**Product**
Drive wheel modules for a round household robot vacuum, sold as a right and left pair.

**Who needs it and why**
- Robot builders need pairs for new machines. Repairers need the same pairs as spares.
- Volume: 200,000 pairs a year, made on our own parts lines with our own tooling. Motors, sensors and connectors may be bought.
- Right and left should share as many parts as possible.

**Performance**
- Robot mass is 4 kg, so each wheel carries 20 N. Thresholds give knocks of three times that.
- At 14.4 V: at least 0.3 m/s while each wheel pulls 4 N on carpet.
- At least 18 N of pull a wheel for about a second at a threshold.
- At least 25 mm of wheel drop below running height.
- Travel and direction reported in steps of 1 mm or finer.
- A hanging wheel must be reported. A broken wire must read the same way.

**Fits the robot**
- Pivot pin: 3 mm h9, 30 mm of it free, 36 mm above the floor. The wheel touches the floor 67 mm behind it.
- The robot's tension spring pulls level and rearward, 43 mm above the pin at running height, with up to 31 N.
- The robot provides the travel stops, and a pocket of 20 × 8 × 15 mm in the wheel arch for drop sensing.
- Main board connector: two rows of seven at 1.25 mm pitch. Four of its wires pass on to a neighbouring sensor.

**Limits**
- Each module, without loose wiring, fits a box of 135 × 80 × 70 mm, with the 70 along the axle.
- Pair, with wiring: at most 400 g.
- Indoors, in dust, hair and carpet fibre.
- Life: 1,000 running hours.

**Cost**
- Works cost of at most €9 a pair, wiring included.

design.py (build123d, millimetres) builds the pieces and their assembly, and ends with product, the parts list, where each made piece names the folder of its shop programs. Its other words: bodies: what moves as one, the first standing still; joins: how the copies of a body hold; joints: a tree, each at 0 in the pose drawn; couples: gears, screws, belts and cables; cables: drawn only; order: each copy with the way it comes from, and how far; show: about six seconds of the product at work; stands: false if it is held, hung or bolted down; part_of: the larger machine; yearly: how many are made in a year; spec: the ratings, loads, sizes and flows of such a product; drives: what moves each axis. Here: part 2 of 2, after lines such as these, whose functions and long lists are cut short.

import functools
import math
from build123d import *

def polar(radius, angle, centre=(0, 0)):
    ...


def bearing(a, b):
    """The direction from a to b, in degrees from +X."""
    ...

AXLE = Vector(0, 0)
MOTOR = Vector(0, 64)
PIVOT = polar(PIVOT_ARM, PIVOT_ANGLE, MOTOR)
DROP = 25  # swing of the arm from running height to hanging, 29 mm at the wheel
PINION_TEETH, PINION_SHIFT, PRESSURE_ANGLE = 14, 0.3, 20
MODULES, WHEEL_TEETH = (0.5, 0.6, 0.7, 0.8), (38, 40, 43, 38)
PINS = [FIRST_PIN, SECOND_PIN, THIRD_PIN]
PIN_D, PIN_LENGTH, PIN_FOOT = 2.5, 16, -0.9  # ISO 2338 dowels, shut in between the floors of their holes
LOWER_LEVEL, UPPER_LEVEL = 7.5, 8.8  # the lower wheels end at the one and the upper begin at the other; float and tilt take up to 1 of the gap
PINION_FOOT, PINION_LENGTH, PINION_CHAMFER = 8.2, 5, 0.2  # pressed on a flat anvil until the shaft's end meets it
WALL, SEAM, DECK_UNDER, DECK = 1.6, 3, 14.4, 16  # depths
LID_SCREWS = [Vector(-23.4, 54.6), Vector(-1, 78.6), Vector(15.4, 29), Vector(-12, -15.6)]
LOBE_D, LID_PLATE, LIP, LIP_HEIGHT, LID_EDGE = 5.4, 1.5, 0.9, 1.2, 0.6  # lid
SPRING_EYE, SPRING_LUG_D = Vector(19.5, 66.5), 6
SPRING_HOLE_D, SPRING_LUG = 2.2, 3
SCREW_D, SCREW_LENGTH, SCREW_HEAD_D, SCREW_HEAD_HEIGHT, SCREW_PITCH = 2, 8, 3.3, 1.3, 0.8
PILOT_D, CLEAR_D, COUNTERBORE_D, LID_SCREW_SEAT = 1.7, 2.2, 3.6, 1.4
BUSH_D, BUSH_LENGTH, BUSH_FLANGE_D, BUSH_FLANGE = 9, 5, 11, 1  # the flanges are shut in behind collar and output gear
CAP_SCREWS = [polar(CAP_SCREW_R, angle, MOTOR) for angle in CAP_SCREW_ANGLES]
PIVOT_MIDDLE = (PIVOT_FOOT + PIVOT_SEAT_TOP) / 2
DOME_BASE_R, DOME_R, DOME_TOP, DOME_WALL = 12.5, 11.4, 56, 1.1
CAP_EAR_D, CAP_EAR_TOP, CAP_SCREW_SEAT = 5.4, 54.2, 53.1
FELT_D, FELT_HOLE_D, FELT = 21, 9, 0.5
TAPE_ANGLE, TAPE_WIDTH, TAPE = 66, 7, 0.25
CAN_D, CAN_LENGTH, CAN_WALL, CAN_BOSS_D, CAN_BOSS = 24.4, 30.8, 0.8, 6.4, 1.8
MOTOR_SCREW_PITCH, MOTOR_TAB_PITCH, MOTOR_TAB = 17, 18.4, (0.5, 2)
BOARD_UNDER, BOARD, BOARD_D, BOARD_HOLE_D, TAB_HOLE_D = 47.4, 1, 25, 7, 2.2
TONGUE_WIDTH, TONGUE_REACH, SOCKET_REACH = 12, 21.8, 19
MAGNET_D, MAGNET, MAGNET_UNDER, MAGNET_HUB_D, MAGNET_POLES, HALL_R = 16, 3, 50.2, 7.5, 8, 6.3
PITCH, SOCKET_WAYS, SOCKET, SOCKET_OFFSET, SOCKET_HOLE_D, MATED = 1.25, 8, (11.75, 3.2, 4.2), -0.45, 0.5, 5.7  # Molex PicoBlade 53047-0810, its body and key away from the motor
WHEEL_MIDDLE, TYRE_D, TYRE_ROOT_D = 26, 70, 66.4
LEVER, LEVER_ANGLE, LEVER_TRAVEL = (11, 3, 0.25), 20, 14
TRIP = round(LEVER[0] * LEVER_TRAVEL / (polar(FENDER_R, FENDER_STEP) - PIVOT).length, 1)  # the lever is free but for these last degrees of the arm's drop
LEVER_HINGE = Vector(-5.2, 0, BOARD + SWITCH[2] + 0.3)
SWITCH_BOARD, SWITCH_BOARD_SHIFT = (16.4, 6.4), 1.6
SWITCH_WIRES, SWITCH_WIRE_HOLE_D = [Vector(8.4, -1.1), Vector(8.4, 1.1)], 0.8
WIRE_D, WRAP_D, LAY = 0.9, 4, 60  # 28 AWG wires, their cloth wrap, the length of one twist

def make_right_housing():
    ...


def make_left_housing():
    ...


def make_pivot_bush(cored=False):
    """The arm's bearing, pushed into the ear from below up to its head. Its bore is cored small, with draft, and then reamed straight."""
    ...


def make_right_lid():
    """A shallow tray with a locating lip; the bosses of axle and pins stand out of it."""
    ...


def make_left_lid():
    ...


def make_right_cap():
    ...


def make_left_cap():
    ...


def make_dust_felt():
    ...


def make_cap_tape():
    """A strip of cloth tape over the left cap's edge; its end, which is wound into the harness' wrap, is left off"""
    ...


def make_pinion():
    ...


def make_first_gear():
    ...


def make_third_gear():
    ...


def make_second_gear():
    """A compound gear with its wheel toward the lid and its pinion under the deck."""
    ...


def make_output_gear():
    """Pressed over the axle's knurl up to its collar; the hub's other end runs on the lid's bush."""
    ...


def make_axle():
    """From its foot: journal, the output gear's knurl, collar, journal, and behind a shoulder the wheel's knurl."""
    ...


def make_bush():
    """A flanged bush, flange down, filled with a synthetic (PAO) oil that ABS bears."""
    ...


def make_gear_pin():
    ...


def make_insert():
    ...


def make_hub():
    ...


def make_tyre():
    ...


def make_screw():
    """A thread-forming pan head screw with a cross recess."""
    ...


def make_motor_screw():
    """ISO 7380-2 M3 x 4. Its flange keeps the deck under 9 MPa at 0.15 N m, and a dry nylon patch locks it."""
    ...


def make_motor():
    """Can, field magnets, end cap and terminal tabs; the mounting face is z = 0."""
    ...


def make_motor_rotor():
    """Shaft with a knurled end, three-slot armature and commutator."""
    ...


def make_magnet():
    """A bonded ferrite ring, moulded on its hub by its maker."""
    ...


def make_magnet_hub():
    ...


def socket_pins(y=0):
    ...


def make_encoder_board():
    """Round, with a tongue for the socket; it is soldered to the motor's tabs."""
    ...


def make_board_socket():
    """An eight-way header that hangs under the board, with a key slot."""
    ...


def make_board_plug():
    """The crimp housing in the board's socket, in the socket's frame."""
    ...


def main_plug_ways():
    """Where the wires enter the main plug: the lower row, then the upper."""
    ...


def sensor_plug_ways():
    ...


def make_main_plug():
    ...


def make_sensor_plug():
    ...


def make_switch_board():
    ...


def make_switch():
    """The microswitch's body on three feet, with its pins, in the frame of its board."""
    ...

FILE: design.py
def make_switch_lever():
    """The switch's hinged lever, along +X from its hinge."""
    with BuildPart() as lever:
        Box(*LEVER, align=(Align.MIN, Align.CENTER, Align.CENTER))
        Cylinder(0.28, LEVER[1], rotation=(90, 0, 0))
    return lever.part


TILT, REST = 13.5, 5
SIDES = {"right": 1, "left": -1}
FRAME = {"right": Pos(-46, 0.5, REST) * Rot(0, TILT, -4.7), "left": Pos(46, -0.5, REST) * Rot(0, -TILT, 7.4)}
WHEEL_ANGLE = {"right": 14.5, "left": 0.5}
MAIN_PLUG_AT = {"right": Pos(-81, 114.5) * Rot(Z=157), "left": Pos(55.5, 97.5) * Rot(Z=-35)}
SENSOR_PLUG_AT = {"right": Pos(-59.3, 126.7) * Rot(Z=-28), "left": Pos(70.5, 88) * Rot(Z=-25)}
SWITCH_AT = {"right": Pos(-57, -17, SWITCH_BOARD[1] / 2) * Rot(Z=-90) * Rot(X=90),
             "left": Pos(9.6, 46.9, SWITCH_BOARD[1] / 2) * Rot(Z=-44) * Rot(X=90)}


def on(side, spot=AXLE, z=0, turn=0):
    """The place of a piece in a module; spot is given for the right-hand one."""
    return FRAME[side] * Pos(SIDES[side] * spot.X, spot.Y, z) * Rot(Z=turn)


def both(spot=AXLE, z=0, over=0):
    return [on(side, spot, z) * Rot(X=over) for side in SIDES]


def gear_angles(side):
    """The turn of rotor, first, second and third gear and wheel at which all teeth mesh."""
    centres = [Vector(SIDES[side] * spot.X, spot.Y) for spot in (MOTOR, *PINS, AXLE)]
    angles = [WHEEL_ANGLE[side]]
    for stage in (3, 2, 1, 0):
        line = bearing(centres[stage + 1], centres[stage])
        angles.insert(0, line + 180 - (180 - (line - angles[0]) * WHEEL_TEETH[stage]) / PINION_TEETH)
    return angles


def turning(shaft, z=0):
    """The places of a piece on one of the five shafts, counted from the motor."""
    return [on(side, (MOTOR, *PINS, AXLE)[shaft], z, gear_angles(side)[shaft]) for side in SIDES]


SOCKET_AT = dict(zip(SIDES, both(MOTOR - Vector(0, SOCKET_REACH), BOARD_UNDER)))


# Harness. Each route runs from the main plug to its other end. Points on the arm are in the module's frame, the others in the product's.
MOTOR_WIRES = ["red", "orange", "white", "yellow", "blue", "green", "brown", "black"]  # in the order of SOCKET_NETS
SENSOR_WIRES, SWITCH_WIRE = ["red", "orange", "blue", "yellow"], "light grey"
LOOPED = ("orange", "white", "brown")  # these take up their spare length in a loop beside the socket box
LOOSE_RUN = {
    "right": [(-75, 111.5, 2.5), (-71, 102, 3), (-66, 93, 3), (-60, 93, 3), (-56, 99, 8), (-53, 101, 17), (-48, 97, 23), (-47, 90, 19), (-50, 85, 11), (-55, 83, 13), (-55, 88, 20),
              (-57, 95, 19), (-63, 97, 13), (-68, 92, 7), (-67, 86, 6), (-61, 87, 10)],
    "left": [(50, 101, 2.5), (42, 104, 3), (33, 104, 3), (27, 99, 3), (27, 91, 3), (32, 85, 3), (40, 82.5, 3), (50, 80.5, 3), (58, 80.5, 6), (63, 81.5, 13), (63, 81.5, 20), (59, 82, 26)],
}
WRAPPED_RUN = {"right": [(-53, 90.5, 14), (-44, 90.5, 20), (-31, 87, 27), (-22, 84.5, 33)], "left": [(54, 84, 31), (47, 87, 38), (39, 87, 44)]}
GUIDED_RUN = {
    "right": [(14.5, 80.5, 39), (20, 77, 42), (23.5, 71, 45), (21.5, 62, 48), (15.5, 56, 49.7), (13, 51.5, 48.5)],
    "left": [(-2, 82.3, 47.8), (2.5, 81.3, 48), (7.5, 80.8, 46), (12.8, 80.3, 39), (16, 75.5, 35), (17.4, 69, 36.5), (17.2, 62, 43), (15.2, 55.5, 49.7), (12.8, 51.5, 48.5)],
}
SHORT_WAY = [(13.4, 47.5, 42), (12, 45.3, 37.5), (8.2, 45, 35.3)]
LOOP_WAY = [(14.5, 48.5, 39), (16, 47, 29), (17, 45, 22), (15.5, 40.5, 21), (13.5, 40, 27), (12, 43, 33), (8.2, 45, 35.3)]
SENSOR_RUN = {
    "right": [(-76, 110, 5.5), (-74, 102, 6), (-71, 95, 9), (-71, 91, 14), (-75, 93, 16), (-78, 102, 12), (-80.5, 114, 10), (-77, 123, 7), (-70, 127.5, 4), (-64, 128.5, 2)],
    "left": [(50, 101.5, 5.5), (44, 102.5, 8), (36, 101, 9), (29, 97, 9), (25.5, 98, 12), (28, 102.5, 14), (35, 105.5, 14), (43, 104.5, 13), (52, 100.5, 12), (61, 94.5, 8), (66, 90.5, 3)],
}
SWITCH_RUN = {
    "right": [(-75, 116, 6), (-73, 110, 11), (-73, 101, 17), (-67, 90, 19), (-62, 84, 12), (-59, 86, 4), (-53, 91, 1.5), (-45, 92, 1.2), (-41, 84, 1.2), (-53, 76, 1.2), (-63, 60, 1.2), (-63, 30, 1.2), (-58, 2, 1.2), (-52, -10, 1.2), (-48, -19, 1.8), (-50.5, -25.4, 3.2)],
    "left": [(52, 103, 7), (55, 101, 14), (60, 94, 20), (57, 88, 33), (51, 84, 42), (46, 80, 36), (45, 80, 22), (40, 81, 10), (31, 81, 6), (22, 74, 2), (19, 62, 1.2), (20.5, 52, 1.5), (20.5, 46, 2.5)],
}


def in_module(side, points):
    return [(FRAME[side] * Pos(SIDES[side] * x, y, z)).position for x, y, z in points]


def stations(route, step=4):
    """Even steps along a smooth line through the route, each with its heading, an untwisted cross direction and its distance."""
    line = Edge.make_spline([Vector(point) for point in route])
    across, out = Vector(0, 0, 1), []
    for distance in [k * step for k in range(round(line.length / step))] + [line.length]:
        heading = line % (distance / line.length)
        across = (across - heading * across.dot(heading)).normalized()
        out.append((line @ (distance / line.length), heading, across, distance))
    return out


def strand(line, k, count, lay=LAY):
    """The points and headings of the k-th of count wires that are twisted round a line."""
    radius = WIRE_D / 2 / math.sin(math.pi / count)
    points = [point + across.rotate(Axis((0, 0, 0), heading), 360 * (k / count + distance / lay)) * radius for point, heading, across, distance in line]
    return [(point, (points[min(i + 1, len(points) - 1)] - points[max(i - 1, 0)]).normalized()) for i, point in enumerate(points)]


def end_at(place, spot, way):
    """A wire's end on a piece, and its heading there."""
    point = (place * Pos(spot)).position
    return point, (place * Pos(Vector(spot) + Vector(way))).position - point


def cable(colour, ends, bodies, d=WIRE_D):
    return {"d": d, "finish": colour, "through": [[body, [round(v, 2) for v in point], [round(v, 3) for v in way]] for body, (point, way) in zip(bodies, ends)]}


def harness(side):
    """Eight wires to the encoder board in a cloth wrap, four to the sensor plug and a twisted pair to the drop switch."""
    arm, cables = f"{side} arm", []
    ways = [end_at(MAIN_PLUG_AT[side], way, (-1, 0, 0)) for way in main_plug_ways()]
    loose, wrapped, guided = LOOSE_RUN[side], WRAPPED_RUN[side], in_module(side, GUIDED_RUN[side])

    def nearest(line, point):
        return min(range(len(line)), key=lambda i: (line[i][0] - Vector(point)).length)

    for k, colour in enumerate(MOTOR_WIRES):
        line = stations(loose + wrapped + guided + in_module(side, LOOP_WAY if colour in LOOPED else SHORT_WAY))
        free, held = nearest(line, loose[-1]), nearest(line, guided[0])
        points = strand(line, k, len(MOTOR_WIRES))
        socket = end_at(SOCKET_AT[side], socket_pins(SOCKET_OFFSET)[k] - Vector(0, 0, MATED), (0, 0, 1))
        ends = [ways[k], *points[: free + 1], *points[held:], socket]
        cables.append(cable(f"{colour} PVC", ends, ["chassis"] * (free + 2) + [arm] * len(ends)))
    wrap_end = nearest(line, guided[-1]) + 1 if side == "left" else held  # the left one is wrapped as far as the wire post
    wrap = [station[:2] for station in (line[free], *line[held : wrap_end + 1])]
    cables.append(cable("black fabric", wrap, ["chassis"] + [arm] * len(wrap), WRAP_D))
    for k, colour in enumerate(SENSOR_WIRES):
        ends = [ways[len(MOTOR_WIRES) + k], *strand(stations(SENSOR_RUN[side]), k, len(SENSOR_WIRES)), end_at(SENSOR_PLUG_AT[side], sensor_plug_ways()[k], (1, 0, 0))]
        cables.append(cable(f"{colour} PVC", ends, ["chassis"] * len(ends)))
    for k, hole in enumerate(SWITCH_WIRES):
        ends = [ways[k - 2], *strand(stations(SWITCH_RUN[side], 3), k, 2, LAY / 3), end_at(SWITCH_AT[side], hole, (0, 0, 1))]
        cables.append(cable(f"{SWITCH_WIRE} PVC", ends, ["chassis"] * len(ends)))
    return cables


if __name__ == "__main__":
    screw, motor_screw, bush, pin = make_screw(), make_motor_screw(), make_bush(), make_gear_pin()

    def copies(places, piece):
        return [place * piece for place in places]

    def each(spots, z, over=0):
        return [on(side, spot, z) * Rot(X=over) for side in SIDES for spot in spots]

    assembly = Compound(children=[
        FRAME["right"] * make_right_housing(),  # Right housing-1
        FRAME["left"] * make_left_housing(),  # Left housing-1
        FRAME["right"] * make_right_lid(),  # Right lid-1
        FRAME["left"] * make_left_lid(),  # Left lid-1
        FRAME["right"] * make_right_cap(),  # Right cap-1
        FRAME["left"] * make_left_cap(),  # Left cap-1
        on("left", MOTOR, 0, 180 - TAPE_ANGLE) * make_cap_tape(),  # Cap tape-1
        *copies(both(PIVOT), make_pivot_bush()),  # Pivot bush
        *copies(both(MOTOR, DOME_TOP - DOME_WALL - FELT), make_dust_felt()),  # Dust felt
        *copies(each(CAP_SCREWS, CAP_SCREW_SEAT), screw),  # Cap screw
        *copies(each(LID_SCREWS, LID_SCREW_SEAT, 180), screw),  # Lid screw
        *copies(both(MOTOR, DECK), make_motor()),  # Motor
        *copies(turning(0, DECK), make_motor_rotor()),  # Motor rotor
        *copies(each([MOTOR + Vector(way * MOTOR_SCREW_PITCH / 2, 0) for way in (-1, 1)], DECK_UNDER, 180), motor_screw),  # Motor screw
        *copies(turning(0, MAGNET_UNDER), make_magnet()),  # Encoder magnet
        *copies(turning(0, MAGNET_UNDER), make_magnet_hub()),  # Magnet hub
        *copies(both(MOTOR, BOARD_UNDER), make_encoder_board()),  # Encoder board
        *copies(SOCKET_AT.values(), make_board_socket()),  # Board socket
        *copies(SOCKET_AT.values(), make_board_plug()),  # Board plug
        *copies(turning(0, PINION_FOOT), make_pinion()),  # Pinion
        *copies(turning(1), make_first_gear()),  # First gear
        *copies(turning(2), make_second_gear()),  # Second gear
        *copies(turning(3), make_third_gear()),  # Third gear
        *copies(turning(4), make_output_gear()),  # Output gear
        *copies(each(PINS, PIN_FOOT), pin),  # Gear pin
        *copies(both(z=DECK_UNDER) + both(z=LID_PLATE + BUSH_FLANGE, over=180), bush),  # Bush
        *copies(turning(4), make_axle()),  # Axle
        *copies(turning(4, WHEEL_MIDDLE), make_insert()),  # Insert
        *copies(turning(4, WHEEL_MIDDLE), make_hub()),  # Hub
        *copies(turning(4, WHEEL_MIDDLE), make_tyre()),  # Tyre
        *copies(MAIN_PLUG_AT.values(), make_main_plug()),  # Main plug
        *copies(SENSOR_PLUG_AT.values(), make_sensor_plug()),  # Sensor plug
        *copies(SWITCH_AT.values(), make_switch_board()),  # Switch board
        *copies(SWITCH_AT.values(), make_switch()),  # Drop switch
        *copies([place * Pos(LEVER_HINGE) * Rot(Y=-LEVER_ANGLE) for place in SWITCH_AT.values()], make_switch_lever()),  # Switch lever
    ])


def named(side, *pieces, count=1):
    """The copies of these pieces that belong to one module."""
    first = count * list(SIDES).index(side)
    return [f"{piece}-{first + k + 1}" for piece in pieces for k in range(count)]


def handed(side):
    return [f"{side.capitalize()} {piece}-1" for piece in ("housing", "lid", "cap")]


def bushes(side):
    """The bush in the housing and the one in the lid."""
    return [f"Bush-{list(SIDES).index(side) + k}" for k in (1, 3)]


def axis(side, way=1):
    return list(FRAME[side].z_axis.direction * way)


def module_bodies(side):
    return {
        f"{side} arm": handed(side) + bushes(side) + named(side, "Pivot bush", "Motor", "Encoder board", "Board socket", "Board plug", "Dust felt")
        + named(side, "Cap screw", "Motor screw", count=2) + named(side, "Gear pin", count=3) + named(side, "Lid screw", count=4) + ["Cap tape-1"] * (side == "left"),
        f"{side} rotor": named(side, "Motor rotor", "Pinion", "Encoder magnet", "Magnet hub"),
        f"{side} first gear": named(side, "First gear"),
        f"{side} second gear": named(side, "Second gear"),
        f"{side} third gear": named(side, "Third gear"),
        f"{side} wheel": named(side, "Axle", "Output gear", "Insert", "Hub", "Tyre"),
        f"{side} switch lever": named(side, "Switch lever"),
    }


def module_joins(side):
    housing, lid, cap = handed(side)
    pairs = [("Pinion", "Motor rotor", "press"), ("Magnet hub", "Motor rotor", "press"), ("Encoder board", "Motor", "solder"), ("Board socket", "Encoder board", "solder"),
             ("Board plug", "Board socket", "press"),  # a friction lock that is pulled apart by hand
             ("Output gear", "Axle", "press"), ("Insert", "Axle", "press"), ("Hub", "Insert", "overmould"), ("Drop switch", "Switch board", "solder")]
    return ([[*named(side, a, b), how] for a, b, how in pairs] + [[bush, seat, "press"] for bush, seat in zip(bushes(side), (housing, lid))]
            + [[pin, housing, "press"] for pin in named(side, "Gear pin", count=3) + named(side, "Pivot bush")] + [[*named(side, "Dust felt"), cap, "glue"]])


SHAFTS = ("rotor", "first gear", "second gear", "third gear", "wheel")
SHAFT_GEARS = ("Pinion", "First gear", "Second gear", "Third gear", "Output gear")


def module_joints(side):
    arm, hinge = f"{side} arm", SWITCH_AT[side] * Pos(LEVER_HINGE)
    return [
        {"name": f"{side} pivot", "type": "hinge", "on": "chassis", "moves": arm, "at": list(on(side, PIVOT, PIVOT_MIDDLE).position), "axis": axis(side, -SIDES[side]),
         "range": [0, DROP], "hosted": True, "holds_by": "load"},
        *({"name": f"{side} {shaft}", "type": "hinge", "on": arm, "moves": f"{side} {shaft}", "at": list(on(side, spot, LOWER_LEVEL).position), "axis": axis(side, SIDES[side])}
          for shaft, spot in zip(SHAFTS, (MOTOR, *PINS, AXLE))),
        {"name": f"{side} drop switch", "type": "hinge", "on": "chassis", "moves": f"{side} switch lever", "at": list(hinge.position), "axis": list(hinge.y_axis.direction),
         "range": [0, LEVER_TRAVEL], "holds_by": named(side, "Drop switch", "Switch lever")},
    ]


def module_couples(side):
    return [{"follows": f"{side} {SHAFTS[stage]}", "drive": f"{side} {SHAFTS[stage + 1]}", "ratio": -WHEEL_TEETH[stage] / PINION_TEETH, "between": named(side, *SHAFT_GEARS[stage : stage + 2])}
            for stage in (3, 2, 1, 0)]


def module_order(side):
    housing, lid, cap = handed(side)

    def put(copies, way=0, travel=30):
        return {"put": copies, "from": axis(side, way), "travel": travel} if way else {"put": copies}

    def unit(name, steps, way, travel):
        return [{"group": f"{side} {name}", "steps": steps}, put([f"@{side} {name}"], way, travel)]

    def one(*pieces):
        return named(side, *pieces)

    board = unit("board", [put(one("Encoder board")), put(one("Board socket"), -1, 10)], 1, 15)
    # The harness is plugged in on the bench, where the socket stands free beside the can
    motor = [put(one("Motor", "Motor rotor")), put(one("Pinion"), -1, 10), *board, put(one("Encoder magnet", "Magnet hub"), 1, 10), put(one("Board plug"), -1, 10)]
    axle = [put(one("Axle")), put(one("Output gear"), -1, 20)]
    wheel = [put(one("Insert")), put(one("Hub"), 1, 15), put(one("Tyre"), -1, 25)]  # the hub is moulded round the insert, not slid on
    module = [
        put([housing]),
        put(bushes(side)[:1] + named(side, "Gear pin", count=3), -1, 20),
        put(one("Pivot bush"), -1, 55),
        # The plug goes down the open socket box with the motor, and its wires drop into the notch
        *unit("motor", motor, 1, 50),
        # With the gear chamber facing up. Pins, hub ends and teeth get 1 g of synthetic (PAO) grease with PTFE, NLGI 2, as the gears go in
        put(named(side, "Motor screw", count=2), -1, 20),
        put(one("First gear", "Third gear"), -1, 20),
        put(one("Second gear"), -1, 20),
        *unit("axle", axle, -1, 40),
        *unit("lid", [put([lid]), put(bushes(side)[1:], 1, 10)], -1, 10),
        put(named(side, "Lid screw", count=4), -1, 12),
        # The shut gearbox is turned over, and the wheel is pressed on to its shoulder; an anvil pin backs the axle through the lid
        *unit("tyre and hub", wheel, 1, 25),
        *unit("cap", [put([cap]), put(one("Dust felt"), -1, 8)], 1, 10),
        put(named(side, "Cap screw", count=2), 1, 12),
        *[put(["Cap tape-1"], 1, 10)] * (side == "left"),
    ]
    switch = [put(one("Switch board")), {"put": one("Drop switch", "Switch lever"), "from": list(SWITCH_AT[side].z_axis.direction), "travel": 8}]
    down = {"from": [0, 0, 1], "travel": 70}
    return [{"group": f"{side} switch", "steps": switch}, {"put": [f"@{side} switch"], **down}, {"group": f"{side} module", "steps": module}, {"put": [f"@{side} module"], **down},
            {"put": one("Main plug", "Sensor plug"), **down}]


def module_loads(side):
    """The stalled motor, a knock from the floor, and a suspension spring that carries the whole wheel load."""
    upward, aft = (on(side, polar(1, angle)).position - on(side).position for angle in (UPWARD, UPWARD - 90))
    return [{"joint": f"{side} wheel", "newton_metres": WHEEL_PEAK}, {"on": named(side, "Hub")[0], "newtons": WHEEL_LOAD * KNOCK, "way": list(upward)},
            {"on": handed(side)[0], "newtons": SPRING_PULL, "way": list(aft), "at": list(on(side, SPRING_EYE, DECK - SPRING_LUG / 2).position)}]


def for_both(listing):
    return [item for side in SIDES for item in listing(side)]


def moulded(folder, material="ABS", finish="#1c2027 plastic"):
    return {"folder": folder, "material": material, "finish": finish}


def bought(name, material, finish, grams, **more):
    return {"bought": name, "material": material, "finish": finish, "grams": grams, **more}


# The motor runs 7,500 rpm free at 14.4 V and stalls at 14.8 mN m and 0.96 A; the four stages pass on 80%
RATIO = math.prod(teeth / PINION_TEETH for teeth in WHEEL_TEETH)
VOLTS, MOTOR_OHMS, MOTOR_RPM, MOTOR_RATED, MOTOR_STALL, EFFICIENCY = 14.4, 15, 7500, 0.0036, 0.0148, 0.8
WHEEL_RATED, WHEEL_PEAK = (round(torque * RATIO * EFFICIENCY, 2) for torque in (MOTOR_RATED, MOTOR_STALL))
WHEEL_LOAD, KNOCK, UPWARD = 20, 3, 23  # half of a 4 kg robot in newtons, its factor on a threshold, and its direction in the module
SPRING_PULL = round(WHEEL_LOAD * (AXLE - PIVOT).length / (SPRING_EYE - PIVOT).dot(polar(1, UPWARD)))
MAGNET_NAME = f"encoder magnet disc {MAGNET_D}x{MAGNET}, {MAGNET_POLES} poles, bonded ferrite ring on an acetal hub"
MOTOR_NAME = "DC motor size 370, 14.4 V 3 W, 7500 rpm, 0.96 A stalled, shaft at both ends, knurled in front"
SWITCH_NAME = "subminiature microswitch with hinge lever, 30 V 0.1 A"
SCREW = bought("thread-forming pan head screw 2x8, cross recess", "steel", "blackened steel", 0.25,
               threads=[{"male": True, "d": SCREW_D, "pitch": -SCREW_PITCH, "from": [0, 0, 0], "to": [0, 0, -SCREW_LENGTH]}])
LOOSE_ENDS = for_both(lambda side: named(side, "Main plug", "Sensor plug", "Switch board", "Drop switch"))

product = {
    "name": "Robot vacuum drive wheel modules, right and left",
    "yearly": 200000,
    "part_of": "robot vacuum cleaner",
    "stands": False,
    "pieces": {
        **{f"{side.capitalize()} {piece}": moulded(f"{side}_{piece}") for side in SIDES for piece in ("housing", "lid", "cap")},
        "Hub": moulded("hub", finish="#212931 plastic"),
        "Tyre": moulded("tyre", "TPE", "#1e2127 rubber"),
        "First gear": moulded("first_gear", "acetal (POM)", "white plastic"),
        "Second gear": moulded("second_gear", "PA6", "#ece6d4 plastic"),
        "Third gear": moulded("third_gear", "acetal (POM)", "white plastic"),
        "Output gear": moulded("output_gear", "PA6", "#ece6d4 plastic"),
        "Pivot bush": moulded("pivot_bush", "acetal (POM)", "white plastic"),
        "Pinion": {"folder": "pinion", "material": "brass C360", "finish": "brass"},
        "Insert": {"folder": "insert", "material": "brass C360", "finish": "brass"},
        "Axle": {"folder": "axle", "material": "stainless steel 420", "finish": "stainless steel"},
        "Bush": {"folder": "bush", "material": "sintered bronze", "finish": "bronze"},
        "Dust felt": {"folder": "dust_felt", "material": "felt", "finish": "#c8ccd0 felt"},
        "Encoder board": {"folder": "encoder_board", "material": "FR4", "finish": "green plastic"},
        "Switch board": {"folder": "switch_board", "material": "FR4", "finish": "green plastic"},
        "Motor": bought(MOTOR_NAME, "steel", "zinc steel", 36,
                        threads=[{"male": False, "d": 3, "pitch": 0.5, "from": [way * MOTOR_SCREW_PITCH / 2, 0, 0], "to": [way * MOTOR_SCREW_PITCH / 2, 0, 2 * CAN_WALL]} for way in (-1, 1)]),
        "Motor rotor": bought(MOTOR_NAME, "steel", "steel", 19),
        "Encoder magnet": bought(MAGNET_NAME, "ferrite", "#38343a plastic", 1.7),
        "Magnet hub": bought(MAGNET_NAME, "acetal (POM)", "black plastic", 0.25),
        "Gear pin": {"bought": f"ISO2338 {PIN_D}x{PIN_LENGTH}"},
        "Motor screw": bought("flanged button head screw M3x4 (ISO 7380-2) with nylon patch", "steel", "blackened steel", 0.5,
                              threads=[{"male": True, "d": 3, "pitch": 0.5, "from": [0, 0, 0], "to": [0, 0, -4]}]),
        "Cap screw": SCREW,
        "Lid screw": SCREW,
        "Board socket": bought("board connector, 8-way header 1.25 mm, 1 A a pin", "PA6", "#ece6d4 plastic", 0.2),
        "Board plug": bought("wire plug, 8-way 1.25 mm, 1 A a pin", "PA6", "#ece6d4 plastic", 0.2),
        "Main plug": bought("wire plug, 2x7-way 1.25 mm, 1 A a pin", "PA6", "#e6e6e0 plastic", 0.5),
        "Sensor plug": bought("wire plug, 4-way 1.25 mm, 1 A a pin", "PA6", "black plastic", 0.2),
        "Drop switch": bought(SWITCH_NAME, "PBT", "black plastic", 0.6),
        "Switch lever": bought(SWITCH_NAME, "stainless steel", "stainless steel", 0.1),
        "Cap tape": bought("self-adhesive cloth harness tape", "fabric", "black fabric", 0.02),
    },
    "bodies": {"chassis": LOOSE_ENDS, **module_bodies("right"), **module_bodies("left")},
    "joins": for_both(module_joins) + [["Cap tape-1", "Left cap-1", "glue"]],
    "joints": for_both(module_joints),
    "couples": for_both(module_couples),
    "drives": [{"joint": f"{side} wheel", "by": named(side, "Motor", "Motor rotor"), "rated": WHEEL_RATED, "peak": WHEEL_PEAK,
                "speed": round(MOTOR_RPM * 6 / RATIO), "brake": False} for side in SIDES],
    # Rails of each module, all from the robot's main board through the main plug:
    #   14.4 V, 0.96 A stalled (1.1 A on a full battery), from its H-bridge, which cuts a stall: red and orange, brown and black, to the motor through the encoder board's
    #     resettable fuse, which holds 0.5 A cold and 0.35 A on the warm motor (the rated torque takes 0.29), and trips from 1 A cold and 0.7 A warm
    #   5 V, 10 mA: white and green, to the two Hall latches; their channels come back on yellow and blue to counter inputs
    #   drop switch: the grey pair, from its common and normally closed pins, to a pulled-up input; when it opens or a wire breaks, the robot cuts both H-bridges
    #   sensor plug: four wires that pass through to a neighbouring sensor of the robot
    "cables": for_both(harness),
    "order": for_both(module_order),
    "show": [
        {"move": {"right wheel": 360, "left wheel": 360}, "seconds": 1.7},
        {"move": {"right wheel": 540, "left wheel": 180}, "seconds": 1.1},
        {"move": {"right wheel": 720, "left wheel": 360, "right pivot": DROP - TRIP, "left pivot": DROP - TRIP}, "seconds": 1.3},
        {"move": {"right pivot": DROP, "left pivot": DROP, "right drop switch": LEVER_TRAVEL, "left drop switch": LEVER_TRAVEL}, "seconds": 0.4},
        {"move": {"right pivot": DROP - TRIP, "left pivot": DROP - TRIP, "right drop switch": 0, "left drop switch": 0}, "seconds": 0.4},
        {"move": {"right pivot": 0, "left pivot": 0}, "seconds": 1.1},
    ],
    "spec": {
        "grams": 340,
        "volts": VOLTS,
        "loads": for_both(module_loads),
    },
}
